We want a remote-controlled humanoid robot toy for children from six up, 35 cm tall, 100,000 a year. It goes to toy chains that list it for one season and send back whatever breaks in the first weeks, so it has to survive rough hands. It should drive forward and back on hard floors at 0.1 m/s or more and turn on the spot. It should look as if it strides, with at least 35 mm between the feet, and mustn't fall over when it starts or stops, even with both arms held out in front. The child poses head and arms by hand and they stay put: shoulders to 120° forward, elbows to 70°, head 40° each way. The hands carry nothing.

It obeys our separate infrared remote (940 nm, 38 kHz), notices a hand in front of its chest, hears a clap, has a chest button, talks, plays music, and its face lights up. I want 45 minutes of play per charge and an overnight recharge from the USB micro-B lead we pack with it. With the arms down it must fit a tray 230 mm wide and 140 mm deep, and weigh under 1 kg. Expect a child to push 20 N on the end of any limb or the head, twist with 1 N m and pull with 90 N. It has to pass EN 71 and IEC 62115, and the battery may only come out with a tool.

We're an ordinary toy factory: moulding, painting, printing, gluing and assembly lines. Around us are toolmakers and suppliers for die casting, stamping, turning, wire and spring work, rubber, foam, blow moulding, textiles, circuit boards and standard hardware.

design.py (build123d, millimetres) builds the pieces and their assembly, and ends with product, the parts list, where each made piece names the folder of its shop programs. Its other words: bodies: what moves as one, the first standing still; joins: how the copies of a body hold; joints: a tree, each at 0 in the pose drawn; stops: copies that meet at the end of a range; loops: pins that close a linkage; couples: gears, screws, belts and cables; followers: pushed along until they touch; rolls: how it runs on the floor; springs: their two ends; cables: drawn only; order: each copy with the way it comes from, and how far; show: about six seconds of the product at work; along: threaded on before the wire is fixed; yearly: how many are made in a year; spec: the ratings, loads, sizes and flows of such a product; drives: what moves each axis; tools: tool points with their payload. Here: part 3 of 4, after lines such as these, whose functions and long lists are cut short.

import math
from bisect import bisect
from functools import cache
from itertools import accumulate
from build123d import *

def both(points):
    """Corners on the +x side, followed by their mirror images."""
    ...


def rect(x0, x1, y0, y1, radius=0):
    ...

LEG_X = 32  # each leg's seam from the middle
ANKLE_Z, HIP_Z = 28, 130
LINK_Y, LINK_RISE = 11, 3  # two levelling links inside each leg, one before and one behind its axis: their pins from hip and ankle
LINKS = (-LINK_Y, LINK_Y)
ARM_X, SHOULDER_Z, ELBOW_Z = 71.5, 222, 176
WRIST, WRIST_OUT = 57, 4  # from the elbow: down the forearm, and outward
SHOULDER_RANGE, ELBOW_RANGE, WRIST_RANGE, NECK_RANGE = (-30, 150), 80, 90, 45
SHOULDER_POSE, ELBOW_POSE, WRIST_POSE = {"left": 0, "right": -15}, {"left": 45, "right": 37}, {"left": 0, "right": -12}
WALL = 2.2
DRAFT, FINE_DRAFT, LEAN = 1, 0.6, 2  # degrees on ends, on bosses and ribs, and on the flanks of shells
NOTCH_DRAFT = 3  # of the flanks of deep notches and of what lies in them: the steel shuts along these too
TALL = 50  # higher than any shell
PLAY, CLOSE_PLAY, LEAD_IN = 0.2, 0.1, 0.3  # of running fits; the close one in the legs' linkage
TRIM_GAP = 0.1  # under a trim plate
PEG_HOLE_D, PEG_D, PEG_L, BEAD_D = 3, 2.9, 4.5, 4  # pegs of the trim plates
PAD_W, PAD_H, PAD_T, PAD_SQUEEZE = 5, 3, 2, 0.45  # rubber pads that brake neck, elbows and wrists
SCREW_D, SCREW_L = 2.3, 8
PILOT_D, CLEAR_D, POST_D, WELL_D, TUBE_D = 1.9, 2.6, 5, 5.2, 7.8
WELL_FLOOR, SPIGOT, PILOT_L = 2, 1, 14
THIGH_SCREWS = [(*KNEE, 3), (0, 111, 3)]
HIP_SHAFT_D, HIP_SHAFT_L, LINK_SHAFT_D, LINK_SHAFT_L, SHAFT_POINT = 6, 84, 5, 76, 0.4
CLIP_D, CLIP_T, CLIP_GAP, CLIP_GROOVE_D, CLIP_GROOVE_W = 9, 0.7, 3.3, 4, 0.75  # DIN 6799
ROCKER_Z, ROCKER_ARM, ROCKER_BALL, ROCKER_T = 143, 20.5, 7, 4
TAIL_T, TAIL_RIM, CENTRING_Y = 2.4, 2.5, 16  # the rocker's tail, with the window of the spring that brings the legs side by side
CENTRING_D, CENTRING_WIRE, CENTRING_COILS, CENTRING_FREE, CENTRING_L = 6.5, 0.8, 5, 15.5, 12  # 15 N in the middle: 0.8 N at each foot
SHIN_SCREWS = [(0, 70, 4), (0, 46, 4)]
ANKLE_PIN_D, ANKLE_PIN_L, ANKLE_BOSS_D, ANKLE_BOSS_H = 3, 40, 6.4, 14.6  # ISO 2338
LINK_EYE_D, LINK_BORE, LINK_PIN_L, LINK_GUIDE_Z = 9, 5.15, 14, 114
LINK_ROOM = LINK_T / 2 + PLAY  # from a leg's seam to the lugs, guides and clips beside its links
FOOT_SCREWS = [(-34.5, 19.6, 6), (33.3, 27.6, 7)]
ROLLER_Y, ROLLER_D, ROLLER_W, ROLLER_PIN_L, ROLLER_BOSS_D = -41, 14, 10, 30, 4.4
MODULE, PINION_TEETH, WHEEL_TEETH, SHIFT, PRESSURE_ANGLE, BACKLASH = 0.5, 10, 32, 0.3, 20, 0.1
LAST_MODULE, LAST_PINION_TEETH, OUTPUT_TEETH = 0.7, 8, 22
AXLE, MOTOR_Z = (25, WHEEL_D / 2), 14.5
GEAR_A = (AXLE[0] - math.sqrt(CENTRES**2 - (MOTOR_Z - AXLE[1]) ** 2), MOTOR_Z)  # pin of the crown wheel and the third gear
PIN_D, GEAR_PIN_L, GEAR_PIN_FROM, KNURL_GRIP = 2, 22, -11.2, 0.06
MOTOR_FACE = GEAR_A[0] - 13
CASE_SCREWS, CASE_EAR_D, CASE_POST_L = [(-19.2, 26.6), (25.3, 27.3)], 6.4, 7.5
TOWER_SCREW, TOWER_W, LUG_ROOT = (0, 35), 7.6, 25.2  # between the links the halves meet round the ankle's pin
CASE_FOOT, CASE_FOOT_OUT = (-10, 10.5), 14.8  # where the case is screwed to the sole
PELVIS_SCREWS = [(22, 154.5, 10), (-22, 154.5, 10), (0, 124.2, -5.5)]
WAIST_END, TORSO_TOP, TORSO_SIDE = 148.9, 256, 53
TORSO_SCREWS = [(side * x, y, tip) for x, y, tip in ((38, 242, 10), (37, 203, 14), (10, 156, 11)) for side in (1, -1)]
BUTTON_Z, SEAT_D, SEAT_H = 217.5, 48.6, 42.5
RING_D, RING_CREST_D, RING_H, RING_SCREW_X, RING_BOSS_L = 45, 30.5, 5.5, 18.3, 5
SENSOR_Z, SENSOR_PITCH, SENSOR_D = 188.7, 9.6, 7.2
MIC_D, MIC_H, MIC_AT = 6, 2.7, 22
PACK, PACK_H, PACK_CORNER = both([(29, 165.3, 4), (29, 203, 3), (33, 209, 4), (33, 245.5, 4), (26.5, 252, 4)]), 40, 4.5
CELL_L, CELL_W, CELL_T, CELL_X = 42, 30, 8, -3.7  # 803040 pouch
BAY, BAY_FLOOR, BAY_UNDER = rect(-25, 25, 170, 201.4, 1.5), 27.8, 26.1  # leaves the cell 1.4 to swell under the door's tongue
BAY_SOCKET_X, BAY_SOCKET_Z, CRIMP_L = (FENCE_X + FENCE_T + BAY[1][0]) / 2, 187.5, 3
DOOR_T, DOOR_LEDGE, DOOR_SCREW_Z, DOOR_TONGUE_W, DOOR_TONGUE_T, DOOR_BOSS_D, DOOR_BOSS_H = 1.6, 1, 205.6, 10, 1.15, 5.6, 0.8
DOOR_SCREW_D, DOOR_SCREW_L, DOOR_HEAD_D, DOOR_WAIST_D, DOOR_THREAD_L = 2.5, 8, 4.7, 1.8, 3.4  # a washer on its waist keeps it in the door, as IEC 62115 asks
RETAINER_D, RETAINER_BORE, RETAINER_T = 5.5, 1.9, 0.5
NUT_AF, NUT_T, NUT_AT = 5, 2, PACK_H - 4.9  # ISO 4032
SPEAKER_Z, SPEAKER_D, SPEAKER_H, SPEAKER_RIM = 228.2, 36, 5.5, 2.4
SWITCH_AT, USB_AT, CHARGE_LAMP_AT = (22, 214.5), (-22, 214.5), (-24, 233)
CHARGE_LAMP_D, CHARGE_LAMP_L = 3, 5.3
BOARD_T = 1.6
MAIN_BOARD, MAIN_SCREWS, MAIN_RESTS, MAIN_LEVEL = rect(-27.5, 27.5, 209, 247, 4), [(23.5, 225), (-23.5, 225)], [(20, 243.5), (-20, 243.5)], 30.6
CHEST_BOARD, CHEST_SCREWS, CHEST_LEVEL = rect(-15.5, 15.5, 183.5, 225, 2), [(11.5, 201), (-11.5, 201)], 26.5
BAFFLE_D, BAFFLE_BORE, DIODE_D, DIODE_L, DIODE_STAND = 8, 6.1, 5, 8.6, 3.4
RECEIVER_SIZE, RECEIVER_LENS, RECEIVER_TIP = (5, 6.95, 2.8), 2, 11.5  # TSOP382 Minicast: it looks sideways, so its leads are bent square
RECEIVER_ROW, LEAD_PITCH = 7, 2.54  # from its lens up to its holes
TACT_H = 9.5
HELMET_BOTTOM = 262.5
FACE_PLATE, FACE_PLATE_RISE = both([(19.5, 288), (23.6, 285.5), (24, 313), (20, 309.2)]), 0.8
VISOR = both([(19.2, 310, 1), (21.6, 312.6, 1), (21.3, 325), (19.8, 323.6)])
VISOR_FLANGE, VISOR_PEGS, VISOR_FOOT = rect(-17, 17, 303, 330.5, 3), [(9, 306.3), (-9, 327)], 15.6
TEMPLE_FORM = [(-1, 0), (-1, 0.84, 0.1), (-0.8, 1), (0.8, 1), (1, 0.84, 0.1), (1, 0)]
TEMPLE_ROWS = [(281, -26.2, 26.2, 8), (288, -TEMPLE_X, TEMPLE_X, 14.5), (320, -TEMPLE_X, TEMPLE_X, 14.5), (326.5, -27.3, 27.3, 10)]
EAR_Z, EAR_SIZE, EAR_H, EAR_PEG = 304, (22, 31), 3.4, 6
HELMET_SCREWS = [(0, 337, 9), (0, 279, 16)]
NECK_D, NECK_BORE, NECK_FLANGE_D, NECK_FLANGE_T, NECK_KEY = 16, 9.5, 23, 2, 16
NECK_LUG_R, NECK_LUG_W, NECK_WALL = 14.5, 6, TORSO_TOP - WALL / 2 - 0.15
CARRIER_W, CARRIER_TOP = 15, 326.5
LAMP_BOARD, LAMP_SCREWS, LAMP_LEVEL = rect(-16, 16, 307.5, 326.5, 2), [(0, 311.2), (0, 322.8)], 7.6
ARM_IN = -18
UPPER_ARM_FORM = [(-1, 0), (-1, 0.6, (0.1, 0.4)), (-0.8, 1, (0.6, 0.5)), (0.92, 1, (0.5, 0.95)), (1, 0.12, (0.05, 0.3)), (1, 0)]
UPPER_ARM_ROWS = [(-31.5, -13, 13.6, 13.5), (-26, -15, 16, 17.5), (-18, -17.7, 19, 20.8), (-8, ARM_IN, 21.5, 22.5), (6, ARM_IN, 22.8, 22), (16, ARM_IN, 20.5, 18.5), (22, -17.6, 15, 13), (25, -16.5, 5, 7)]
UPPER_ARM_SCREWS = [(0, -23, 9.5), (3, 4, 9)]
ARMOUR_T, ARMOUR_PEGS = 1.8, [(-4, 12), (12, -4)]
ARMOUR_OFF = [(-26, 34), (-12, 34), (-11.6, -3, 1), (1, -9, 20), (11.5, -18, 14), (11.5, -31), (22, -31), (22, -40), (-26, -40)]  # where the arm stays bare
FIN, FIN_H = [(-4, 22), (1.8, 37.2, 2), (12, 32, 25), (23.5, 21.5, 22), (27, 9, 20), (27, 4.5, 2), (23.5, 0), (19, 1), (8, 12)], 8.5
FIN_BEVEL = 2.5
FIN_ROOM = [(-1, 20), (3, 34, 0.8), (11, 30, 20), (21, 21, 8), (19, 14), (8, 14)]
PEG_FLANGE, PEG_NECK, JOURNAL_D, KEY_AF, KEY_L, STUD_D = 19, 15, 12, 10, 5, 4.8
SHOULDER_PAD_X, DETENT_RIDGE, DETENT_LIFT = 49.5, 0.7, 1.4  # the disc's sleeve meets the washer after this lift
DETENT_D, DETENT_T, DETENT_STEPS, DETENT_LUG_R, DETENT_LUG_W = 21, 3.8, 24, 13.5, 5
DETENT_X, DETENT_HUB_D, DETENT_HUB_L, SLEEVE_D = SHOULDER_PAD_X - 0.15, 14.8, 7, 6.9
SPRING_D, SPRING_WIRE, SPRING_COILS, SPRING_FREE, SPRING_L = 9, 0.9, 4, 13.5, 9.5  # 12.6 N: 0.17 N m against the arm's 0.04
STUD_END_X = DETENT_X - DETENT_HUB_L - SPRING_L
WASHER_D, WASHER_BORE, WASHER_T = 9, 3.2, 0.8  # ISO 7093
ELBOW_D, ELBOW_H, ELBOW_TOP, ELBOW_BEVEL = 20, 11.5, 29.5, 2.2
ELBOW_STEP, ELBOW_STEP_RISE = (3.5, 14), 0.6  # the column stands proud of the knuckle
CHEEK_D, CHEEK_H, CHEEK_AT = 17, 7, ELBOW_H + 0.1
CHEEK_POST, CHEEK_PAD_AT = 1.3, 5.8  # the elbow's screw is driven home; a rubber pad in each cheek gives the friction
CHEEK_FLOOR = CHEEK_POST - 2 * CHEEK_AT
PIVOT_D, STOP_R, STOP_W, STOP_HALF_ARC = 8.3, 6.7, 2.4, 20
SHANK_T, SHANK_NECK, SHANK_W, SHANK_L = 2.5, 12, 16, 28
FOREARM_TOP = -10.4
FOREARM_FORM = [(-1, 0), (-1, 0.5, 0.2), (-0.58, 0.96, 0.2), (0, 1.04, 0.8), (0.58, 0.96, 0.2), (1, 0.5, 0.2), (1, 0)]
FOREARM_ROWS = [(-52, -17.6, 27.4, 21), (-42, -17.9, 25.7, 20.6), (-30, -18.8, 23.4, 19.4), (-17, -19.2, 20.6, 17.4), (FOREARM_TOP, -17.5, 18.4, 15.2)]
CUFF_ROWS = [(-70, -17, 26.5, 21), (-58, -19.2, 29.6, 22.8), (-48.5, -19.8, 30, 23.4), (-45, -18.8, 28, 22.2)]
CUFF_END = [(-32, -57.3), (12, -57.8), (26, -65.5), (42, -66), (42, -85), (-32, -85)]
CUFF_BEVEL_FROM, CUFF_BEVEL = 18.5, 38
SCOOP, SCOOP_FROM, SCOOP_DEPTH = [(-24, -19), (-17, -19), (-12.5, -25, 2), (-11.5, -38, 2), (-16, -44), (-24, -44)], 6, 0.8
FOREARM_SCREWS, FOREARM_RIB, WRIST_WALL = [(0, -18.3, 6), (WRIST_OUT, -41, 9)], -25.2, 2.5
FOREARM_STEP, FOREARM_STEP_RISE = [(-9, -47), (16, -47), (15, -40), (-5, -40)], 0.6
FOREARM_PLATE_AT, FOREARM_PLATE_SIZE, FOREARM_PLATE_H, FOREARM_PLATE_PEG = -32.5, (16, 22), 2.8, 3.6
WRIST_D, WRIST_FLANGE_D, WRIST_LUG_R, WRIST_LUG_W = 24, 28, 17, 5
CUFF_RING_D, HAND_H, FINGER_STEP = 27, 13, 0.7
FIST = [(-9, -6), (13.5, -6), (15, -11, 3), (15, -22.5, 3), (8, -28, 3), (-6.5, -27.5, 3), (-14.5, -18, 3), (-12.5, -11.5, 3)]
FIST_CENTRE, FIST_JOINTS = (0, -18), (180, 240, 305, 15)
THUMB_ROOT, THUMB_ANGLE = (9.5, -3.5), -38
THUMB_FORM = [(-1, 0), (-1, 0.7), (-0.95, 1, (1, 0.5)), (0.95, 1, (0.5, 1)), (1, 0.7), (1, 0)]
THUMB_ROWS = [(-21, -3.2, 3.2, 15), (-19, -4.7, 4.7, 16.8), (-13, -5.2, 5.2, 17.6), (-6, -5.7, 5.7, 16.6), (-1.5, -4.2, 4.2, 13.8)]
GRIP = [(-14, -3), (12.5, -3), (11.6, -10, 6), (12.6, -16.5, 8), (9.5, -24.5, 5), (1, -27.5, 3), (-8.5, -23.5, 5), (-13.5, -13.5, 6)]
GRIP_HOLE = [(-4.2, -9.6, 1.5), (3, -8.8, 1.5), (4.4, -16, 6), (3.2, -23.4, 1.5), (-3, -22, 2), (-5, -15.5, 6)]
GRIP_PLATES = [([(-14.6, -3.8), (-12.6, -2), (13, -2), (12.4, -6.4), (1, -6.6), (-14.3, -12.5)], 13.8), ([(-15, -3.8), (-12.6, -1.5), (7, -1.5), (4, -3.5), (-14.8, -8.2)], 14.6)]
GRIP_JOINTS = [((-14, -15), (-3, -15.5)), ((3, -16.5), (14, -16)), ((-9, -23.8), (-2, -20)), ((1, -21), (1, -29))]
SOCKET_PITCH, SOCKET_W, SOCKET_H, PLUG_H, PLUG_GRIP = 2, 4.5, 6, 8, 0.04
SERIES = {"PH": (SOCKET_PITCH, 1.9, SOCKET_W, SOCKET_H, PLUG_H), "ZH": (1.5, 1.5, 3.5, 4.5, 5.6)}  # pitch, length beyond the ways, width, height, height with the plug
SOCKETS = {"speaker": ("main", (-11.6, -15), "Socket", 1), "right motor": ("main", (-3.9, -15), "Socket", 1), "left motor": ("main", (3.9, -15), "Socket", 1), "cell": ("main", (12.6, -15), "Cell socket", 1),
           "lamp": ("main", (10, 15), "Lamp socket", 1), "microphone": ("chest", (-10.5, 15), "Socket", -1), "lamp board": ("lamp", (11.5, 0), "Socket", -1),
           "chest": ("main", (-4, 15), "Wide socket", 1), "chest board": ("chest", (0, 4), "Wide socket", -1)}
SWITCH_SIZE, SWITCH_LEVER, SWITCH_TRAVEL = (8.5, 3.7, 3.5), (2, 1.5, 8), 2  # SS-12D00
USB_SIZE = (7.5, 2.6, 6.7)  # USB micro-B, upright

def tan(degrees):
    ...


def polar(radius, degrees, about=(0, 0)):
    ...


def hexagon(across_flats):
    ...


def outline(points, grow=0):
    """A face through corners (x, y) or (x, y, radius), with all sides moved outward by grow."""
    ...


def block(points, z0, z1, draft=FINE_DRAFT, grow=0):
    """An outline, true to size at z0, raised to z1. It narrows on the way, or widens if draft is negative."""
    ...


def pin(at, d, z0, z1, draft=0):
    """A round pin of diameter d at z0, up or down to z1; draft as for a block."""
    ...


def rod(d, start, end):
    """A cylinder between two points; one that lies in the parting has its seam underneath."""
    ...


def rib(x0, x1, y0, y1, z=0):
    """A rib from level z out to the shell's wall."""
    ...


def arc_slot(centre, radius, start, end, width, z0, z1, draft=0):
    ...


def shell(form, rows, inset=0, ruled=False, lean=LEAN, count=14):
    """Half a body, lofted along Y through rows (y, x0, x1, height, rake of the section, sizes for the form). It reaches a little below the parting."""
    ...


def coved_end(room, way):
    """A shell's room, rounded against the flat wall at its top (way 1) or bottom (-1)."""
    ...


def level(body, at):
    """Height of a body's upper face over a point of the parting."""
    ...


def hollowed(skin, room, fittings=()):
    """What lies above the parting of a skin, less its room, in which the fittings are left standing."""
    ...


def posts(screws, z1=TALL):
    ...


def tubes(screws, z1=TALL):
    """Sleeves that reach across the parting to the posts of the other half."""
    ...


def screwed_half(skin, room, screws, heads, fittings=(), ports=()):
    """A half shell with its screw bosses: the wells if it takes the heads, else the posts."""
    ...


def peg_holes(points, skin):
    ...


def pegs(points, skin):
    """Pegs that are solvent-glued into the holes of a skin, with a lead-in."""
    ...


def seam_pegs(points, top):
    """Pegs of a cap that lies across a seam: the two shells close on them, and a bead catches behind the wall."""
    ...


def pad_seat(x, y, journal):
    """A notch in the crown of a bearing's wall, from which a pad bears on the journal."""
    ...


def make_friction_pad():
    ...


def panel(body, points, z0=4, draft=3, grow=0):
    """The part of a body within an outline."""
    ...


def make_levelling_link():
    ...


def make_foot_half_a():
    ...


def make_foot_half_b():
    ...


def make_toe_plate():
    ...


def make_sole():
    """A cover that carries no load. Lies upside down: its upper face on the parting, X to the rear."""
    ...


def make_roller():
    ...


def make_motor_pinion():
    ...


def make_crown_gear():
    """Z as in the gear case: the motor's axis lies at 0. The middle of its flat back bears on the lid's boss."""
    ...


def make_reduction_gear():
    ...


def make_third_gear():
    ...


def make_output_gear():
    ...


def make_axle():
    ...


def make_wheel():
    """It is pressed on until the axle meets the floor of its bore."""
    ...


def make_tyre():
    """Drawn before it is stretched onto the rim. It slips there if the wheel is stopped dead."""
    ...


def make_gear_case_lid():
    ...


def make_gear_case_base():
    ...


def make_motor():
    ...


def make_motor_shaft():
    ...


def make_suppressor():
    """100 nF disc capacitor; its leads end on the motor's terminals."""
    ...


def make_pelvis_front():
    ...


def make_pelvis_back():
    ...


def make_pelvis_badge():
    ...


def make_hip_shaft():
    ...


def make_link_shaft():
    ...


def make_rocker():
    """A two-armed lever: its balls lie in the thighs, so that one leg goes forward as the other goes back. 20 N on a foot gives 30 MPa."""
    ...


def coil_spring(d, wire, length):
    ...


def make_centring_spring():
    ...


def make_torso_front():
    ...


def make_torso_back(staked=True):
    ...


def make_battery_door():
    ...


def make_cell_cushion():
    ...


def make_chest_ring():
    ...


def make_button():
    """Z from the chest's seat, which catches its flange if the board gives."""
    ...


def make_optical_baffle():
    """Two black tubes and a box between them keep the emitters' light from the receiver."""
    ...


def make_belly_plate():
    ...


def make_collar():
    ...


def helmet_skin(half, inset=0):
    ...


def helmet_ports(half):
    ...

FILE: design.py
def helmet_half(half):
    front = half == "front"
    with BuildPart() as skin:
        add(helmet_skin(half))
        if front:
            add(panel(helmet_skin(half, -FACE_PLATE_RISE), FACE_PLATE, 12, 1.5))
        add(shell(TEMPLE_FORM, TEMPLE_ROWS, ruled=True, lean=DRAFT))
    with BuildPart() as room:
        add(coved_end(helmet_skin(half, WALL), -1))
        add(shell(TEMPLE_FORM, TEMPLE_ROWS, WALL, ruled=True, lean=DRAFT))
    visor_pegs = [pin(at, PEG_D, round(level(helmet_skin(half, WALL), at)) - 3.5, TALL) for at in VISOR_PEGS if front]
    with BuildPart() as helmet:
        add(screwed_half(skin.part, room.part, HELMET_SCREWS, not front, visor_pegs))
        add(helmet_ports(half), mode=Mode.SUBTRACT)
    return helmet.part


def make_helmet_front():
    return helmet_half("front")


def make_helmet_back():
    return mirror(helmet_half("back"), Plane.XY)


def visor_edges():
    return [block(VISOR, 8, 36, DRAFT, 0.22), block(VISOR_FLANGE, 8, 36, DRAFT)]


def make_visor():
    lens_edge, flange_edge = visor_edges()
    with BuildPart() as flange:
        add(helmet_skin("front", WALL + TRIM_GAP))
        add(flange_edge, mode=Mode.INTERSECT)
    with BuildPart() as visor:
        add(helmet_skin("front", 0.3))
        add(lens_edge, mode=Mode.INTERSECT)
        add(flange.part)
        add(helmet_skin("front", WALL + 1.3), mode=Mode.SUBTRACT)
        split(bisect_by=Plane.XY.offset(VISOR_FOOT))
        add(peg_holes(VISOR_PEGS, helmet_skin("front", WALL)), mode=Mode.SUBTRACT)
    return visor.part


def make_ear_cap():
    a, b = EAR_SIZE[0] / 2, EAR_SIZE[1] / 2
    with BuildPart() as cap:
        for z, less in ((0, 0), (1.5, 0.6), (2.8, 2.6), (EAR_H, 6)):
            with BuildSketch(Plane.XY.offset(z)):
                Ellipse(a - less, b - 1.2 * less)
        loft()
        for z, less in ((0, 2), (EAR_H - 1.7, 5.5)):
            with BuildSketch(Plane.XY.offset(z)):
                Ellipse(a - less, b - 1.1 * less)
        loft(mode=Mode.SUBTRACT)
        add(seam_pegs([(0, EAR_PEG), (0, -EAR_PEG)], EAR_H - 1))
    return cap.part


def neck_channel():
    """The way of the lamp's wires, open to the back: a trough up to the top flange."""
    top, r = HELMET_BOTTOM + WALL + 0.4, NECK_BORE / 2
    with BuildPart() as channel:
        add(block(rect(-r, r, TORSO_TOP - 8, top + 0.4), -14, r, FINE_DRAFT))
        fillet(channel.edges().group_by(Axis.Z)[-1].filter_by(Axis.Y), r - 1)
        add(block(rect(-3, 3, top, top + NECK_FLANGE_T + 1), -14, -WALL, FINE_DRAFT))
    return channel.part


def make_neck_post():
    """Turns in the torso between two flanges; its square end is keyed in the helmet and carries the lamp board."""
    r, flange, t = NECK_D / 2, NECK_FLANGE_D / 2, NECK_FLANGE_T
    under, over, head = TORSO_TOP - WALL - 0.3, TORSO_TOP + 0.02, HELMET_BOTTOM - 0.05
    top, key = HELMET_BOTTOM + WALL + 0.4, NECK_KEY / 2
    with BuildPart() as post:
        with BuildSketch():
            steps = [(0, under - t - 0.3), (flange, under - t + 0.2), (flange, under - 0.1), (r, under), (r, over), (flange, over + 0.1), (flange, over + t), (r, over + t + 0.1),
                     (r, head - t - 0.1), (flange, head - t), (flange, head - 0.3), (key, head - 0.1), (0, head)]
            Polygon(*steps, align=None)
            Polygon((0, top - 0.4), (flange, top + 0.1), (flange, top + t - 0.15), (0, top + t + 0.35), align=None)
        revolve(axis=Axis.Y)
        for way in (1, -1):
            add(block(rect(-key, key, head - 1, top + 1), 0, way * key, NOTCH_DRAFT))
            add(block(rect(-CARRIER_W / 2, CARRIER_W / 2, top + t - 0.5, CARRIER_TOP, 0), 0, way * WALL / 2, DRAFT))
        add(block(rect(-NECK_LUG_W / 2, NECK_LUG_W / 2, under - t + 0.25, under - 0.15), flange - 1, NECK_LUG_R))
        add(neck_channel(), mode=Mode.SUBTRACT)
        add(pin(HELMET_SCREWS[1], TUBE_D + 0.7, -2, 2), mode=Mode.SUBTRACT)
        add([pin(at, POST_D, LAMP_LEVEL, WALL / 2, -FINE_DRAFT) for at in LAMP_SCREWS])
        add([pin(at, PILOT_D, LAMP_LEVEL, WALL / 4, FINE_DRAFT) for at in LAMP_SCREWS], mode=Mode.SUBTRACT)
    return post.part


# ---------------------------------------------------------------- arms


@cache
def upper_arm_skin(inset=0):
    return shell(UPPER_ARM_FORM, UPPER_ARM_ROWS, inset, count=16)


def upper_arm_ports():
    """The square for the shoulder peg, the mouth for the elbow link, and the armour's holes."""
    neck, bottom = PEG_NECK / 2 + 0.15, UPPER_ARM_ROWS[0][0]
    x, z = ELBOW_H + 0.2, ELBOW_D / 2 + 0.15
    corner = z - ELBOW_BEVEL + 0.1
    mouth = Face(Wire.make_polygon([(px, bottom - 3, pz) for px, pz in both([(x + (corner + 1) * tan(NOTCH_DRAFT), -1), (x, corner), (x - ELBOW_BEVEL + 0.1, z)])]))
    return [block(rect(ARM_IN - 2, ARM_IN + WALL + 0.5, 0.1 - neck, neck - 0.1), neck, -1, -NOTCH_DRAFT), Solid.extrude(mouth, (0, 11, 0)), *peg_holes(ARMOUR_PEGS, upper_arm_skin())]


@cache
def upper_arm_half(half):
    behind = ARM_IN + WALL + 2.5
    with BuildPart() as arm:
        add(screwed_half(upper_arm_skin(), upper_arm_skin(WALL), UPPER_ARM_SCREWS, half == "back", [rib(behind, behind + 1.2, -6, 6)]))
        square, mouth, *holes = upper_arm_ports()
        add([square, *holes], mode=Mode.SUBTRACT)
        add(mouth.cut(*(tubes if half == "back" else posts)(UPPER_ARM_SCREWS)), mode=Mode.SUBTRACT)
    return arm.part


def make_left_upper_arm_front():
    return upper_arm_half("front")


def make_left_upper_arm_back():
    return mirror(upper_arm_half("back"), Plane.XY)


def make_right_upper_arm_front():
    return mirror(upper_arm_half("front"), Plane.YZ)


def make_right_upper_arm_back():
    return upper_arm_half("back")


def armour_ports(half):
    return [block(ARMOUR_OFF, -1, 30)] + [pin(UPPER_ARM_SCREWS[1], WELL_D + 0.8, 15, 30, -FINE_DRAFT)] * (half == "back")


@cache
def armour_half(half):
    """The back one leaves the upper arm's screw within reach."""
    with BuildPart() as fin:
        add(block(FIN, -1, FIN_H - FIN_BEVEL, 3))
        add(block(FIN, FIN_H - FIN_BEVEL, FIN_H, 24, (FIN_BEVEL - FIN_H - 1) * tan(3)))
    with BuildPart() as skin:
        add(upper_arm_skin(-TRIM_GAP - ARMOUR_T))
        add(fin.part)
    with BuildPart() as room:
        add(upper_arm_skin(-TRIM_GAP))
        add(block(FIN_ROOM, -1, FIN_H - WALL, 3))
    with BuildPart() as armour:
        add(hollowed(skin.part, room.part, [pegs(ARMOUR_PEGS, upper_arm_skin())]))
        add(armour_ports(half), mode=Mode.SUBTRACT)
    return armour.part


def make_left_armour_front():
    return armour_half("front")


def make_left_armour_back():
    return mirror(armour_half("back"), Plane.XY)


def make_right_armour_front():
    return mirror(armour_half("front"), Plane.YZ)


def make_right_armour_back():
    return armour_half("back")


def make_shoulder_peg():
    """Z runs inward from the flange's back: square in the arm, round in the torso's wall, hexagonal in the detent disc, and a stud for the spring."""
    start = ARM_X + ARM_IN + WALL + 2.3
    shoulder, journal, key, end = start - TORSO_SIDE - 0.05, start - SHOULDER_PAD_X - 0.1, start - DETENT_X + KEY_L, start - STUD_END_X
    with BuildPart() as peg:
        for size, high in ((PEG_FLANGE, 1.85), (PEG_NECK, shoulder)):
            extrude(outline(rect(-size / 2, size / 2, -size / 2, size / 2, 1)), high, taper=FINE_DRAFT)
        add(pin((0, 0), JOURNAL_D, shoulder, journal, FINE_DRAFT))
        add(block(hexagon(KEY_AF), journal, key))
        add(pin((0, 0), STUD_D, key, end, FINE_DRAFT))
        add([pin((0, 0), JOURNAL_D - 3.4, 0, journal - 1.8, 2), pin((0, 0), KEY_AF - 3.4, journal - 1.8, key - 1.8, 2)], mode=Mode.SUBTRACT)  # cored out
        add(pin((0, 0), PILOT_D, end, key, FINE_DRAFT), mode=Mode.SUBTRACT)
    return peg.part


def make_detent_disc():
    """Its grooved face lies on z = 0. The lug on +x ends the arm's swing; the sleeve in the spring keeps the arm from being pulled out."""
    r, deep, floor, end = DETENT_D / 2, DETENT_RIDGE + 0.05, KEY_L + 2 * PLAY, DETENT_HUB_L + SPRING_L - DETENT_LIFT
    with BuildPart() as disc:
        add(pin((0, 0), DETENT_D, 0, DETENT_T, DRAFT))
        add(block(rect(r - 1, DETENT_LUG_R, -DETENT_LUG_W / 2, DETENT_LUG_W / 2), 0, DETENT_T))
        add([pin((0, 0), DETENT_HUB_D, DETENT_T, DETENT_HUB_L, DRAFT), pin((0, 0), SLEEVE_D, DETENT_HUB_L, end, FINE_DRAFT)])
        add(pin((0, 0), JOURNAL_D + 0.8, 0, deep + 0.15, 5), mode=Mode.SUBTRACT)
        groove = Solid.extrude(Face(Wire.make_polygon([(JOURNAL_D / 2 + 0.2, y, z) for y, z in ((-deep - 0.02, -0.02), (deep + 0.02, -0.02), (0, deep))])), (r, 0, 0))
        with PolarLocations(0, DETENT_STEPS):
            add(groove, mode=Mode.SUBTRACT)
        add([block(hexagon(KEY_AF + PLAY), 0, floor), pin((0, 0), STUD_D + 2 * PLAY, floor, end, FINE_DRAFT)], mode=Mode.SUBTRACT)
    return disc.part


def make_detent_spring():
    return coil_spring(SPRING_D, SPRING_WIRE, SPRING_L)


def elbow_link_ports():
    """The pivot's bore, the slot whose ends stop the forearm, and the hole for the upper arm's boss."""
    arc = STOP_HALF_ARC - math.degrees(PLAY / STOP_R)
    boss = SHOULDER_Z - ELBOW_Z + UPPER_ARM_SCREWS[0][1]
    wall = ELBOW_H - WALL - 0.5, ELBOW_H + 1
    return [pin((0, 0), PIVOT_D + PLAY, *wall), arc_slot((0, 0), STOP_R, 270 - ELBOW_RANGE - arc, 270 + arc, STOP_W + 2 * PLAY, *wall), rod(TUBE_D + 0.7, (-14, boss, 0), (14, boss, 0))]


def elbow_link_half(pegged):
    r, dowel = ELBOW_D / 2, (0, 12.5)
    bodies = []
    for inset, bevel in ((0, ELBOW_BEVEL), (WALL - 0.2, 1.2)):
        with BuildPart() as body:
            add(block([(-r, -r, r - 0.1), (r, -r, r - 0.1), (r, ELBOW_TOP), (-r, ELBOW_TOP)], 0, ELBOW_H - inset, grow=-inset))
            chamfer(body.edges().group_by(Axis.Z)[-1], bevel)
        bodies.append(body.part)
    with BuildPart() as link:
        add(bodies[0])
        add(block(rect(-r - ELBOW_STEP_RISE, r + ELBOW_STEP_RISE, *ELBOW_STEP), 0, ELBOW_H - ELBOW_BEVEL - 0.2))
        add(bodies[1], mode=Mode.SUBTRACT)
        add(pin(dowel, 4.2 if pegged else POST_D, 0, ELBOW_H - 1, -FINE_DRAFT))
        add(pin(dowel, 2.3, 0, -2.5, 2) if pegged else pin(dowel, 2.4, 0, ELBOW_H - WALL), mode=Mode.ADD if pegged else Mode.SUBTRACT)
        add(elbow_link_ports(), mode=Mode.SUBTRACT)
    return link.part


def make_elbow_link_a():
    return elbow_link_half(True)


def make_elbow_link_b():
    return mirror(elbow_link_half(False), Plane.XY)


def cheek():
    """A hollow disc on a flat shank, which the forearm's halves hold by its shoulders."""
    shoulder, across, up = FOREARM_TOP - WALL - 0.35, PAD_W / 2 + 0.05, PAD_H / 2 + 0.05
    pad_floor = PAD_T - PAD_SQUEEZE + ELBOW_H - CHEEK_AT
    with BuildPart() as part:
        add(pin((0, 0), CHEEK_D, 0, CHEEK_H, 2))
        fillet(part.edges().group_by(Axis.Z)[-1], 2.2)
        extrude(outline(both([(SHANK_W / 2, -SHANK_L, 1.5), (SHANK_W / 2, shoulder), (SHANK_NECK / 2, shoulder), (SHANK_NECK / 2, -4)])), SHANK_T, taper=DRAFT)
        add(pin((0, 0), CHEEK_D - 4, 0, CHEEK_H - WALL, 3), mode=Mode.SUBTRACT)
        add(arc_slot((0, 0), STOP_R, 270 - STOP_HALF_ARC, 270 + STOP_HALF_ARC, STOP_W, CHEEK_H - WALL + 0.05, -WALL, FINE_DRAFT))  # runs in the link's slot
        add(block(rect(-across - 1, across + 1, CHEEK_PAD_AT - up - 3, CHEEK_PAD_AT + 1), 0, CHEEK_H - WALL + 0.05, -FINE_DRAFT))  # the pad's cradle
        add([block(rect(-across, across, CHEEK_PAD_AT - up, CHEEK_PAD_AT + up, 0.5), pad_floor, 0, -FINE_DRAFT), block(rect(0.8 - across, across - 0.8, CHEEK_PAD_AT - 1, CHEEK_PAD_AT + 0.1), pad_floor, CHEEK_H - WALL)], mode=Mode.SUBTRACT)
    return part.part


def make_outer_cheek():
    with BuildPart() as part:
        add(cheek())
        add(pin((0, 0), POST_D, 0, CHEEK_H - 1, -FINE_DRAFT))
        add(pin((0, 0), POST_D, 0, -CHEEK_POST, FINE_DRAFT))
        add(pin((0, 0), PILOT_D, -CHEEK_POST, CHEEK_H - WALL + 0.6, FINE_DRAFT), mode=Mode.SUBTRACT)
    return part.part


def make_inner_cheek():
    """Its sleeve is the elbow's pivot. The screw draws it down on the outer cheek's post."""
    floor = CHEEK_FLOOR
    with BuildPart() as part:
        add(cheek())
        add(pin((0, 0), PIVOT_D - 0.5, floor - CHEEK_POST + PLAY, CHEEK_H - 1, -FINE_DRAFT))
        add([pin((0, 0), WELL_D, floor + WELL_FLOOR, TALL, -FINE_DRAFT), pin((0, 0), CLEAR_D, floor - 1, floor + 3), pin((0, 0), POST_D + PLAY, floor, floor - 2, -5)], mode=Mode.SUBTRACT)
    return part.part


@cache
def forearm_skin(inset=0):
    return shell(FOREARM_FORM, FOREARM_ROWS, inset, count=8)


def forearm_plate_plane():
    """The flat of the forearm's outer side."""
    (y0, _, x0, _), (y1, _, x1, _) = FOREARM_ROWS[1], FOREARM_ROWS[2]
    x = x0 + (x1 - x0) * (FOREARM_PLATE_AT - y0) / (y1 - y0)
    return Plane((x + 0.05, FOREARM_PLATE_AT, 0), x_dir=(0, 0, -1), z_dir=(y1 - y0, x0 - x1, 0))

def forearm_ports():
    """The cuff's end, the wrist's bearing, slots for the cheeks' shanks, and half holes for the side plate."""
    ports = [block(CUFF_END, -1, 28), rod(WRIST_D + PLAY, (WRIST_OUT, -WRIST - 1, 0), (WRIST_OUT, WRIST_WALL + 1 - WRIST, 0))]
    for side in (1, -1):
        x0, x1 = side * (CHEEK_AT - 0.25), side * (CHEEK_AT + SHANK_T + 0.25)
        ports += [block(rect(x0, x1, FOREARM_TOP - WALL - 1, FOREARM_TOP + 2), -1, SHANK_NECK / 2 + 0.1), block(rect(x0, x1, FOREARM_RIB - 2, FOREARM_RIB + 2), -1, SHANK_W / 2 + 0.1)]
    plate = forearm_plate_plane()
    return ports + [rod(PEG_HOLE_D, plate.from_local_coords((0, way * FOREARM_PLATE_PEG, -PEG_L)), plate.from_local_coords((0, way * FOREARM_PLATE_PEG, 2))) for way in (1, -1)]


def cuff_bevel(inset):
    """Breaks the front and back edges of the cuff's end."""
    low, high = CUFF_BEVEL_FROM - inset / 4, 26
    return Solid.make_loft([Wire.make_polygon([(x, y + (1.2 * inset + (z - CUFF_BEVEL_FROM) * tan(CUFF_BEVEL) + 0.2), z) for x, y in CUFF_END]) for z in (low - 1, high)], ruled=True)


@cache
def forearm_half(half):
    with BuildPart() as skin:
        add(forearm_skin())
        add(panel(forearm_skin(-FOREARM_STEP_RISE), FOREARM_STEP, 10))
        add(block(SCOOP, SCOOP_FROM, 24, -5).cut(forearm_skin(SCOOP_DEPTH)), mode=Mode.SUBTRACT)
        add(shell(FOREARM_FORM, CUFF_ROWS, ruled=True))
        add(cuff_bevel(0), mode=Mode.SUBTRACT)
    with BuildPart() as room:
        add(forearm_skin(WALL))
        add(shell(FOREARM_FORM, CUFF_ROWS, WALL, ruled=True))
        add(cuff_bevel(WALL), mode=Mode.SUBTRACT)
    fittings = [rib(-30, 35, -WRIST + 0.25, WRIST_WALL - WRIST - 0.25), rib(-30, 30, FOREARM_RIB - 0.6, FOREARM_RIB + 0.6)]
    if half == "back":  # the hand's lug stops on these
        fittings.append([rib(WRIST_OUT + side * (WRIST_FLANGE_D / 2 + 0.8), WRIST_OUT + side * (WRIST_LUG_R - 0.5), 1 - WRIST, WRIST_WALL + 2.4 - WRIST, WRIST_LUG_W / 2) for side in (1, -1)])
    with BuildPart() as forearm:
        add(screwed_half(skin.part, room.part, FOREARM_SCREWS, half == "back", fittings))
        add(forearm_ports() + [pad_seat(WRIST_OUT, WRIST_WALL / 2 - WRIST, WRIST_D)] * (half == "back"), mode=Mode.SUBTRACT)
    return forearm.part


def make_left_forearm_front():
    return forearm_half("front")


def make_left_forearm_back():
    return mirror(forearm_half("back"), Plane.XY)


def make_right_forearm_front():
    return mirror(forearm_half("front"), Plane.YZ)


def make_right_forearm_back():
    return forearm_half("back")


def make_forearm_plate():
    w, h = FOREARM_PLATE_SIZE[0] / 2, FOREARM_PLATE_SIZE[1] / 2
    with BuildPart() as plate:
        extrude(outline(rect(-w, w, -h, h, 4)), FOREARM_PLATE_H, taper=25)
        extrude(outline(rect(-w, w, -h, h, 4), -1.8), FOREARM_PLATE_H - 1.6, taper=25, mode=Mode.SUBTRACT)
        add(seam_pegs([(0, FOREARM_PLATE_PEG), (0, -FOREARM_PLATE_PEG)], FOREARM_PLATE_H - 1))
    return plate.part


def wrist(inset=0):
    """Flange, journal and the ringed wrist, turned about Y; inset gives the room."""
    r, ring, flange, top = WRIST_D / 2, CUFF_RING_D / 2, WRIST_FLANGE_D / 2, WRIST_WALL + 0.2
    steps = [(0, top + 2.2), (flange, top + 1.9), (flange, top + 0.1), (r, top), (r, -0.1), (ring, -0.2), (ring, -4.5), (ring - 0.6, -5.1), (ring, -5.7), (ring, -7), (ring - 0.6, -7.6), (ring - 1.5, -12), (0, -12.3)]
    if inset:
        steps = [(0, top + 0.3), (r - inset, top + 0.1), (r - inset, -10), (0, -10.3)]
    with BuildPart() as part:
        with BuildSketch():
            Polygon(*steps[::-1], align=None)
        revolve(axis=Axis.Y)
    return part.part.rotate(Axis.Y, 90)


def fingers(points, grow=0):
    """Two fingers' width of a hand, the outer one a little set back."""
    with BuildPart() as part:
        for z0, z1, less in ((-1, HAND_H / 2, 0), (HAND_H / 2, HAND_H, FINGER_STEP)):
            add(block(points, z0, z1, 2, grow - less))
            chamfer(part.edges().group_by(Axis.Z)[-1], 0.4 + less)
    return part.part


def crease(a, b):
    """A vee between two finger joints."""
    way = Vector(b) - Vector(a)
    plane = Plane((*a, HAND_H), x_dir=(0, 0, 1), z_dir=way)
    return Solid.extrude(Face(Wire.make_polygon([plane.from_local_coords(p) for p in ((-0.6, 0), (0.2, 0.6), (0.2, -0.6))])), way)


def hand_half(skin, room, front, dowels):
    """The front half has the stop lug and the dowels, the back half their sockets."""
    with BuildPart() as hand:
        add(hollowed(skin, room, [[pin(at, 4, 0, TALL, -FINE_DRAFT) for at in dowels]]))
        if front:
            add(block(rect(-WRIST_LUG_W / 2, WRIST_LUG_W / 2, WRIST_WALL + 0.35, WRIST_WALL + 2.05), WRIST_FLANGE_D / 2 - 1, WRIST_LUG_R))
            add([pin(at, 1.95, 0, -3, 1) for at in dowels])
        else:
            add([cut for at in dowels for cut in (pin(at, 2.05, 0, 8, 1), pin(at, 2.6, 0, 0.4, 45))], mode=Mode.SUBTRACT)
    return hand.part


def fist_half(front):
    thumb = Location((*THUMB_ROOT, 0), THUMB_ANGLE)
    with BuildPart() as skin:
        add(fingers(FIST))
        add([crease(polar(3, a, FIST_CENTRE), polar(18, a, FIST_CENTRE)) for a in FIST_JOINTS], mode=Mode.SUBTRACT)
        add(wrist())
        if front:
            add(thumb * shell(THUMB_FORM, THUMB_ROWS, count=8))
    with BuildPart() as room:
        add(block(FIST, -2, HAND_H - WALL, 3, -WALL - 0.2))
        add(wrist(WALL))
        if front:
            add(thumb * shell(THUMB_FORM, THUMB_ROWS, WALL, count=8))
    return hand_half(skin.part, room.part, front, [(0, -2.5), (7, -20.5)])


def make_fist_front():
    return fist_half(True)


def make_fist_back():
    return mirror(fist_half(False), Plane.XY)


def grip_half(front):
    with BuildPart() as skin:
        add(fingers(GRIP))
        add([crease(*ends) for ends in GRIP_JOINTS], mode=Mode.SUBTRACT)
        for points, high in GRIP_PLATES:
            add(block(points, -1, high, 2))
        add(wrist())
        add(block(GRIP_HOLE, -2, 20, -2), mode=Mode.SUBTRACT)
    with BuildPart() as room:
        add(block(GRIP, -2, HAND_H - WALL, 2, -WALL))
        add(wrist(WALL))
        add(block(GRIP_HOLE, -3, 20, -2, WALL - 0.3), mode=Mode.SUBTRACT)
    return hand_half(skin.part, room.part, front, [(-4.5, -2), (4.5, -2)])


def make_grip_front():
    return grip_half(True)


def make_grip_back():
    return mirror(grip_half(False), Plane.XY)


# ---------------------------------------------------------------- boards


def middle(points):
    return (points[0][0] + points[2][0]) / 2, (points[0][1] + points[2][1]) / 2


def on_board(points, at):
    """A place of the shell's, from the middle of the board with this outline."""
    x, y = middle(points)
    return at[0] - x, at[1] - y


def board(points, screws):
    (x0, y0, radius), _, (x1, y1, _), _ = points
    with BuildPart() as part:
        with BuildSketch():
            RectangleRounded(x1 - x0, y1 - y0, radius)
            with Locations(*[on_board(points, at) for at in screws]):
                Circle(CLEAR_D / 2, mode=Mode.SUBTRACT)
        extrude(amount=BOARD_T)
    return part.part


def make_main_board():
    return board(MAIN_BOARD, MAIN_SCREWS)


def make_chest_board():
    return board(CHEST_BOARD, CHEST_SCREWS)


def make_lamp_board():
    return board(LAMP_BOARD, LAMP_SCREWS)


# ---------------------------------------------------------------- bought parts
ON_FLOOR = Align.CENTER, Align.CENTER, Align.MIN


def make_screw():
    r, length = SCREW_D / 2, SCREW_L
    with BuildPart() as screw:
        with BuildSketch(Plane.XZ):
            Polygon((0, -length), (0.25, -length), (r, 1.84 - length), (r, 0), (2.2, 0), (2.2, 1.1), (1.45, 1.9), (0, 1.9), align=None)
        revolve(axis=Axis.Z)
        with BuildSketch(Plane.XY.offset(1.9)):  # cross recess
            Rectangle(2.3, 0.5)
            Rectangle(0.5, 2.3)
        extrude(amount=-1, mode=Mode.SUBTRACT)
    return screw.part


def make_door_screw():
    """Countersunk and captive: its head's face lies on z = 0."""
    r, head, waist, thread = DOOR_SCREW_D / 2, DOOR_HEAD_D / 2, DOOR_WAIST_D / 2, DOOR_THREAD_L - DOOR_SCREW_L
    with BuildPart() as screw:
        with BuildSketch(Plane.XZ):
            Polygon((0, -DOOR_SCREW_L), (r - 0.3, -DOOR_SCREW_L), (r, 0.3 - DOOR_SCREW_L), (r, thread), (waist, thread), (waist, waist - head - 0.3), (head, -0.3), (head, 0), (0, 0), align=None)
        revolve(axis=Axis.Z)
        with BuildSketch():  # cross recess
            Rectangle(2.3, 0.5)
            Rectangle(0.5, 2.3)
        extrude(amount=-1, mode=Mode.SUBTRACT)
    return screw.part


def make_retaining_washer():
    with BuildPart() as washer:
        Cylinder(RETAINER_D / 2, RETAINER_T, align=ON_FLOOR)
        Hole(RETAINER_BORE / 2)
    return washer.part


def make_door_nut():
    with BuildPart() as nut:
        extrude(outline(hexagon(NUT_AF)), NUT_T)
        Hole(DOOR_SCREW_D / 2)
    return nut.part


def dowel(d, length):
    with BuildPart() as part:
        Cylinder(d / 2, length, align=ON_FLOOR)
        chamfer(part.edges().filter_by(GeomType.CIRCLE), d / 10)
    return part.part


def make_ankle_pin():
    return dowel(ANKLE_PIN_D, ANKLE_PIN_L)


def make_link_pin():
    return dowel(LINK_SHAFT_D, LINK_PIN_L)


def make_gear_pin():
    return dowel(PIN_D, GEAR_PIN_L)


def make_roller_pin():
    return dowel(PIN_D, ROLLER_PIN_L)


def make_clip():
    gap = CLIP_GAP / 2
    with BuildPart() as clip:
        with BuildSketch():
            Circle(CLIP_D / 2)
            Circle(CLIP_GROOVE_D / 2, mode=Mode.SUBTRACT)
            Polygon((0, gap), (0, -gap), (gap, -gap), (CLIP_D / 2, -1.6 * gap), (CLIP_D / 2, 1.6 * gap), (gap, gap), align=None, mode=Mode.SUBTRACT)
        extrude(amount=CLIP_T)
    return clip.part


def make_washer():
    with BuildPart() as washer:
        Cylinder(WASHER_D / 2, WASHER_T, align=ON_FLOOR)
        Hole(WASHER_BORE / 2)
    return washer.part


def make_cell():
    """Foil pouch, with its protection board under tape at +x."""
    with BuildPart() as cell:
        with Locations((-2.25, 0, 0)):
            Box(CELL_L - 4.5, CELL_W, CELL_T, align=ON_FLOOR)
        fillet(cell.edges().filter_by(Axis.X), 0.3 * CELL_T)
        fillet(cell.faces().sort_by(Axis.X)[0].edges(), 1)  # the foil's fold
        with Locations((CELL_L / 2 - 2.25, 0, CELL_T - 5)):
            Box(4.5, CELL_W - 1.5, 3.6, align=ON_FLOOR)
    return cell.part


def make_speaker_basket():
    """The rim's front lies on z = 0, the magnet points to -z, the terminals lie at -y."""
    r, cone, floor, tray, cup = SPEAKER_D / 2, SPEAKER_D / 2 - SPEAKER_RIM, 14.5, 3, 8
    with BuildPart() as basket:
        with BuildSketch(Plane.XZ):
            Polygon((0, -SPEAKER_H), (cup, -SPEAKER_H), (cup, -tray - 0.5), (floor + 0.4, -tray - 0.5), (cone, -1.2), (r, -1.2), (r, 0), (cone, 0), (cone, -0.7), (cone - 0.8, -0.7), (floor - 0.2, -tray), (0, -tray), align=None)
        revolve(axis=Axis.Z)
        with PolarLocations((cup + floor) / 2, 6):
            Hole(1.5)
        with Locations((0, -(cup + floor) / 2, -tray - 0.8)):
            Box(6, 4, 0.6)
    return basket.part


def make_speaker_cone():
    edge = SPEAKER_D / 2 - SPEAKER_RIM
    line = [(edge - 0.02, -0.7), (edge - 0.8, -0.7), (edge - 2, -0.45), (edge - 3.3, -0.7), (5.8, -2.4), (3, -1.3), (0, -1)]
    with BuildPart() as cone:
        with BuildSketch(Plane.XZ):
            Polygon(*line[::-1], *[(x, z + 0.25) for x, z in line], align=None)
        revolve(axis=Axis.Z)
    return cone.part


def make_microphone():
    with BuildPart() as capsule:
        Cylinder(MIC_D / 2, MIC_H, align=ON_FLOOR)
        fillet(capsule.edges().group_by(Axis.Z)[-1], 0.25)
        with GridLocations(2.2, 0, 2, 1):
            Cylinder(0.65, 0.4)  # solder pads
    return capsule.part


def diode(d, length, stand):
    """A lens that stands on its two leads; z = 0 is the board."""
    with BuildPart() as part:
        add(pin((0, 0), d, stand, stand + length))
        fillet(part.edges().group_by(Axis.Z)[-1], d / 2 - 0.1)
        add(pin((0, 0), d + 0.8, stand, stand + 1))
        with GridLocations(LEAD_PITCH, 0, 2, 1):
            Box(0.5, 0.5, stand, align=ON_FLOOR)
    return part.part


def make_emitter():
    return diode(DIODE_D, DIODE_L, DIODE_STAND)


def make_charge_lamp():
    return diode(CHARGE_LAMP_D, CHARGE_LAMP_L, PACK_H - MAIN_LEVEL - CHARGE_LAMP_L - PLAY)


def make_receiver():
    """Its lens lies on the Z axis, its leads at +y; z = 0 is the board."""
    wide, long, thick = RECEIVER_SIZE
    face = RECEIVER_TIP - RECEIVER_LENS
    leads = face - thick + 1.1
    with BuildPart() as part:
        add(block(rect(-wide / 2, wide / 2, -wide / 2, long - wide / 2), face - thick, face, 0))
        with Locations((0, 0, face)):
            Sphere(RECEIVER_LENS)
        with GridLocations(LEAD_PITCH, 0, 3, 1):
            add(block(rect(-0.25, 0.25, long - wide / 2 - 0.5, RECEIVER_ROW), leads - 0.5, leads, 0))
            add(block(rect(-0.25, 0.25, RECEIVER_ROW - 0.25, RECEIVER_ROW + 0.25), 0, leads, 0))
    return part.part


def make_tact_switch():
    with BuildPart() as body:
        Box(6, 6, 3.5, align=ON_FLOOR)
        with Locations((0, 0, 2.2)):
            Cylinder(1.85, 2, align=ON_FLOOR, mode=Mode.SUBTRACT)
        with GridLocations(7.4, 4.5, 2, 2):
            Box(1.6, 0.7, 0.3, align=ON_FLOOR)
    return body.part


def make_tact_plunger():
    with BuildPart() as plunger:
        add(pin((0, 0), 3.5, 2.7, TACT_H))
        chamfer(plunger.edges().group_by(Axis.Z)[-1], 0.15)
    return plunger.part


def make_slide_switch():
    with BuildPart() as body:
        Box(*SWITCH_SIZE, align=ON_FLOOR)
        with Locations((0, 0, SWITCH_SIZE[2])):
            Box(SWITCH_LEVER[0] + SWITCH_TRAVEL + 0.2, SWITCH_LEVER[1] + 0.2, 2, mode=Mode.SUBTRACT)
    return body.part


def make_switch_lever():
    with BuildPart() as lever:
        with Locations((-SWITCH_TRAVEL / 2, 0, SWITCH_SIZE[2] - 0.95)):
            Box(*SWITCH_LEVER[:2], SWITCH_LEVER[2] + 0.95, align=ON_FLOOR)
    return lever.part


def make_usb_socket():
    w, d, h = USB_SIZE
    with BuildPart() as socket:
        shape = both([(w / 2 - 1, -d / 2, 0.6), (w / 2, -0.2, 0.6), (w / 2, d / 2, 0.6)])
        extrude(outline(shape), h)
        extrude(Plane.XY.offset(2) * Face(Wire.make_polygon([(x * 0.9, y * 0.74) for x, y, _ in shape])), h, mode=Mode.SUBTRACT)
        with Locations((0, 0.35, 0)):
            Box(5, 0.6, h - 1, align=ON_FLOOR)  # tongue
    return socket.part


def socket_length(ways, series="PH"):
    pitch, beyond, *_ = SERIES[series]
    return pitch * ways + beyond


def socket(ways, series="PH"):
    long, (_, _, wide, high, _) = socket_length(ways, series), SERIES[series]
    with BuildPart() as part:
        Box(long, wide, high, align=ON_FLOOR)
        with Locations((0, 0, 1.5)):
            Box(long - 1, wide - 1, high, align=ON_FLOOR, mode=Mode.SUBTRACT)
        with Locations((0, wide / 2, 2)):
            Box(1.2, 2, high, align=ON_FLOOR, mode=Mode.SUBTRACT)  # keyway
    return part.part


def plug(ways, series="PH"):
    long, (_, _, wide, _, high) = socket_length(ways, series), SERIES[series]
    with BuildPart() as part:
        with Locations((0, 0, 1.5)):
            Box(long - 1 + PLUG_GRIP, wide - 1 + PLUG_GRIP, high - 1.5, align=ON_FLOOR)
        with Locations((0, wide / 2 - 0.5, 2.2)):
            Box(1, 1, high - 2.2, align=ON_FLOOR)  # key
        with Locations((0, 0, high - 1)):
            Box(long, wide, 1, align=ON_FLOOR)
    return part.part


def make_socket():
    return socket(2)


def make_plug():
    return plug(2)


def make_cell_socket():
    return socket(3)


def make_cell_plug():
    return plug(3)


def make_cable_socket():
    """The housing on a lead, with its crimps behind z = 0."""
    with BuildPart() as housing:
        add(socket(3))
        Box(socket_length(3), SOCKET_W, CRIMP_L, align=(Align.CENTER, Align.CENTER, Align.MAX))
    return housing.part


def make_wide_socket():
    return socket(7)


def make_wide_plug():
    return plug(7)


def make_lamp_socket():
    return socket(2, "ZH")


def make_lamp_plug():
    return plug(2, "ZH")


# ---------------------------------------------------------------- places
SIDES = {"left": 1, "right": -1}
FRONT = Location(Plane.XZ)  # Z looks forward
BACK = Location(Plane((0, 0, 0), x_dir=(-1, 0, 0), z_dir=(0, 1, 0)))
FLIP = Rot(0, 180, 0)
LEG = {side: Pos(s * LEG_X, 0, 0) * Location(Plane.YZ) for side, s in SIDES.items()}
SHOULDER = {side: Pos(s * ARM_X, 0, SHOULDER_Z) * Rot(-SHOULDER_POSE[side], 0, 0) for side, s in SIDES.items()}
UPPER_ARM = {side: SHOULDER[side] * FRONT for side in SIDES}
ELBOW = {side: SHOULDER[side] * Pos(0, 0, ELBOW_Z - SHOULDER_Z) * Location(Plane.YZ) for side in SIDES}
FOREARM = {side: SHOULDER[side] * Pos(0, 0, ELBOW_Z - SHOULDER_Z) * Rot(-ELBOW_POSE[side], 0, 0) * FRONT for side in SIDES}
CUFF = {side: FOREARM[side] * Pos(s * WRIST_OUT, -WRIST, 0) for side, s in SIDES.items()}
HAND = {side: CUFF[side] * Rot(0, -WRIST_POSE[side], 0) for side in SIDES}
MOTOR = {side: LEG[side] * Location(Plane((MOTOR_FACE, MOTOR_Z, 0), x_dir=(0, 0, 1), z_dir=(1, 0, 0))) for side in SIDES}
BOARDS = {"main": FRONT * Pos(*middle(MAIN_BOARD), -MAIN_LEVEL), "chest": FRONT * Pos(*middle(CHEST_BOARD), CHEST_LEVEL - BOARD_T), "lamp": FRONT * Pos(*middle(LAMP_BOARD), LAMP_LEVEL)}
SPEAKER = BACK * Pos(0, SPEAKER_Z, PACK_H - WALL - 1)
CELL = FRONT * Pos(CELL_X, middle(BAY)[1], -BAY_FLOOR) * Rot(180, 0, 0)
SWITCH = FRONT * Pos(*SWITCH_AT, -MAIN_LEVEL) * FLIP
MESH_LINE = math.degrees(math.atan2(AXLE[1] - GEAR_A[1], AXLE[0] - GEAR_A[0]))  # from the gear pin to the axle


def facing(s):
    """Turns Z over for s = -1."""
    return FLIP if s < 0 else Location()


def inward(side, x, turn=0):
    """On a shoulder's axis at x from the middle, Z pointing inward; X points down the upper arm, and forward by turn."""
    s, (down, forward) = SIDES[side], polar(1, SHOULDER_POSE[side] + turn)
    return Location(Plane((s * x, 0, SHOULDER_Z), x_dir=(0, -forward, -down), z_dir=(-s, 0, 0)))


def cheek_place(side, s):
    return ELBOW[side] * Rot(0, 0, -ELBOW_POSE[side]) * facing(s) * Pos(0, 0, CHEEK_AT)


def socket_place(name):
    on, at, _, face = SOCKETS[name]
    return BOARDS[on] * Pos(*at, BOARD_T if face > 0 else 0) * Rot(0 if face > 0 else 180, 0, 0)


def mate(turn, line, teeth, mate_teeth):
    """Angle of a gear that meshes with one turned by turn; line points from that one to this."""
    return line + 180 + 180 / mate_teeth - (turn - line) * teeth / mate_teeth


CROWN_TURN = 180 + 180 / WHEEL_TEETH  # a gap faces the motor
SECOND_TURN = mate(CROWN_TURN, MESH_LINE, PINION_TEETH, WHEEL_TEETH)
THIRD_TURN = mate(SECOND_TURN, MESH_LINE + 180, PINION_TEETH, WHEEL_TEETH)
OUTPUT_TURN = mate(THIRD_TURN, MESH_LINE, LAST_PINION_TEETH, OUTPUT_TEETH)


def gear_place(side, at, turn):
    return LEG[side] * Pos(*at) * Rot(0, 0, turn)


def in_wells(frame, screws, s):
    """Screws whose heads lie in the half on side s of the frame's parting."""
    return [frame * Pos(x, y, s * (WELL_FLOOR - tip)) * facing(s) for x, y, tip in screws]


def pad_place(frame, y, journal):
    return frame * Pos(0, y + PAD_T / 2, (journal + PAD_H) / 2 - PAD_SQUEEZE) * Rot(90, 0, 0)


def mirrored(screws, s):
    return [(s * x, *rest) for x, *rest in screws]


# Each connector's place and kind. The cell's own plug meets a housing in the bay, from where a lead runs on to the main board.
CONNECTORS = {name: (socket_place(name), kind) for name, (_, _, kind, _) in SOCKETS.items()}
CONNECTORS["bay"] = Location(Plane((BAY_SOCKET_X, BAY_FLOOR + socket_length(3) / 2, BAY_SOCKET_Z), x_dir=(0, 1, 0), z_dir=(0, 0, -1))), "Cell socket"
DOOR_SCREW = BACK * Pos(0, DOOR_SCREW_Z, PACK_H)
SHAFTS = [(0, HIP_Z), *((y, HIP_Z + LINK_RISE) for y in LINKS)]
PADS = [*(pad_place(CUFF[side] * FLIP, WRIST_WALL / 2, WRIST_D) for side in SIDES), pad_place(FRONT, NECK_WALL, NECK_D),
        *(cheek_place(side, way * s) * Pos(0, CHEEK_PAD_AT, ELBOW_H - CHEEK_AT - PAD_SQUEEZE) for side, s in SIDES.items() for way in (1, -1))]
SCREWS = {"torso": in_wells(FRONT, TORSO_SCREWS, -1), "pelvis": in_wells(FRONT, PELVIS_SCREWS, -1), "helmet": in_wells(FRONT, HELMET_SCREWS, -1),
          "ring": [FRONT * Pos(s * RING_SCREW_X, BUTTON_Z, SEAT_H - RING_BOSS_L - WELL_FLOOR) * FLIP for s in (1, -1)],
          "chest board": [BOARDS["chest"] * Pos(*on_board(CHEST_BOARD, at)) * FLIP for at in CHEST_SCREWS],
          "main board": [BOARDS["main"] * Pos(*on_board(MAIN_BOARD, at), BOARD_T) for at in MAIN_SCREWS],
          "lamp board": [BOARDS["lamp"] * Pos(*on_board(LAMP_BOARD, at), BOARD_T) for at in LAMP_SCREWS]}
for side, s in SIDES.items():
    SCREWS |= {f"{side} thigh": in_wells(LEG[side], THIGH_SCREWS, s), f"{side} shin": in_wells(LEG[side], SHIN_SCREWS, -1), f"{side} foot": in_wells(LEG[side], FOOT_SCREWS, -1),
               f"{side} case": in_wells(LEG[side], [(*at, 0) for at in (*CASE_SCREWS, TOWER_SCREW)], 1),
               f"{side} upper arm": in_wells(UPPER_ARM[side], mirrored(UPPER_ARM_SCREWS, s), -1), f"{side} forearm": in_wells(FOREARM[side], mirrored(FOREARM_SCREWS, s), -1),
               f"{side} elbow": [cheek_place(side, -s) * Pos(0, 0, CHEEK_FLOOR + WELL_FLOOR)], f"{side} shoulder": [inward(side, STUD_END_X - WASHER_T)]}
    SCREWS[f"{side} sole"] = [Pos(s * LEG_X + way * CASE_FOOT_OUT, CASE_FOOT[0], CASE_FOOT[1] + WELL_FLOOR) for way in (1, -1)]

if __name__ == "__main__":
    screw, clip, link_shaft, friction_pad = make_screw(), make_clip(), make_link_shaft(), make_friction_pad()
    ear_cap, emitter, socket_2, plug_2, plug_3, socket_7, plug_7 = make_ear_cap(), make_emitter(), make_socket(), make_plug(), make_cell_plug(), make_wide_socket(), make_wide_plug()
    shoulder_peg, detent_disc, detent_spring, washer = make_shoulder_peg(), make_detent_disc(), make_detent_spring(), make_washer()
    link_a, link_b, outer_cheek, inner_cheek, forearm_plate = make_elbow_link_a(), make_elbow_link_b(), make_outer_cheek(), make_inner_cheek(), make_forearm_plate()
    foot_a, foot_b, levelling_link, toe_plate, sole, roller = make_foot_half_a(), make_foot_half_b(), make_levelling_link(), make_toe_plate(), make_sole(), make_roller()
    ankle_pin, link_pin, gear_pin, roller_pin = make_ankle_pin(), make_link_pin(), make_gear_pin(), make_roller_pin()
    case_base, case_lid, motor, motor_shaft, suppressor = make_gear_case_base(), make_gear_case_lid(), make_motor(), make_motor_shaft(), make_suppressor()
    pinion, crown_gear, reduction_gear, third_gear, output_gear = make_motor_pinion(), make_crown_gear(), make_reduction_gear(), make_third_gear(), make_output_gear()
    axle, wheel, tyre = make_axle(), make_wheel(), make_tyre()
    assembly = Compound(children=[
        FRONT * make_torso_front(),  # Torso front-1
        FRONT * make_torso_back(),  # Torso back-1
        FRONT * Pos(0, BUTTON_Z, SEAT_H) * make_chest_ring(),  # Chest ring-1
        FRONT * Pos(0, BUTTON_Z, SEAT_H) * make_button(),  # Button-1
        FRONT * make_belly_plate(),  # Belly plate-1
        Pos(0, 0, TORSO_TOP) * make_collar(),  # Collar-1
        BACK * Pos(0, 0, PACK_H - DOOR_T) * make_battery_door(),  # Battery door-1
        DOOR_SCREW * make_door_screw(),  # Door screw-1
        DOOR_SCREW * Pos(0, 0, -DOOR_T - DOOR_BOSS_H - RETAINER_T) * make_retaining_washer(),  # Retaining washer-1
        BACK * Pos(0, DOOR_SCREW_Z, NUT_AT - NUT_T) * make_door_nut(),  # Door nut-1
        FRONT * Pos(CELL_X - 2, middle(BAY)[1], DOOR_T - PACK_H) * make_cell_cushion(),  # Cell cushion-1
        FRONT * Pos(0, SENSOR_Z, CHEST_LEVEL) * make_optical_baffle(),  # Optical baffle-1
        FRONT * make_pelvis_front(),  # Pelvis front-1
        FRONT * make_pelvis_back(),  # Pelvis back-1
        FRONT * make_pelvis_badge(),  # Pelvis badge-1
        Pos(0, *SHAFTS[0]) * Rot(0, 90, 0) * make_hip_shaft(),  # Hip shaft-1
        *[Pos(0, *at) * Rot(0, 90, 0) * link_shaft for at in SHAFTS[1:]],  # Link shaft
        *[Pos(s * (LEG_X + LINK_ROOM + CLIP_T / 2) - CLIP_T / 2, *at) * Rot(0, 90, 0) * clip for s in SIDES.values() for at in SHAFTS],  # Clip
        Pos(0, 0, ROCKER_Z) * make_rocker(),  # Rocker-1
        Pos(-CENTRING_L / 2, CENTRING_Y, ROCKER_Z) * Rot(0, 90, 0) * make_centring_spring(),  # Centring spring-1
        FRONT * make_helmet_front(),  # Helmet front-1
        FRONT * make_helmet_back(),  # Helmet back-1
        FRONT * make_visor(),  # Visor-1
        FRONT * make_neck_post(),  # Neck post-1
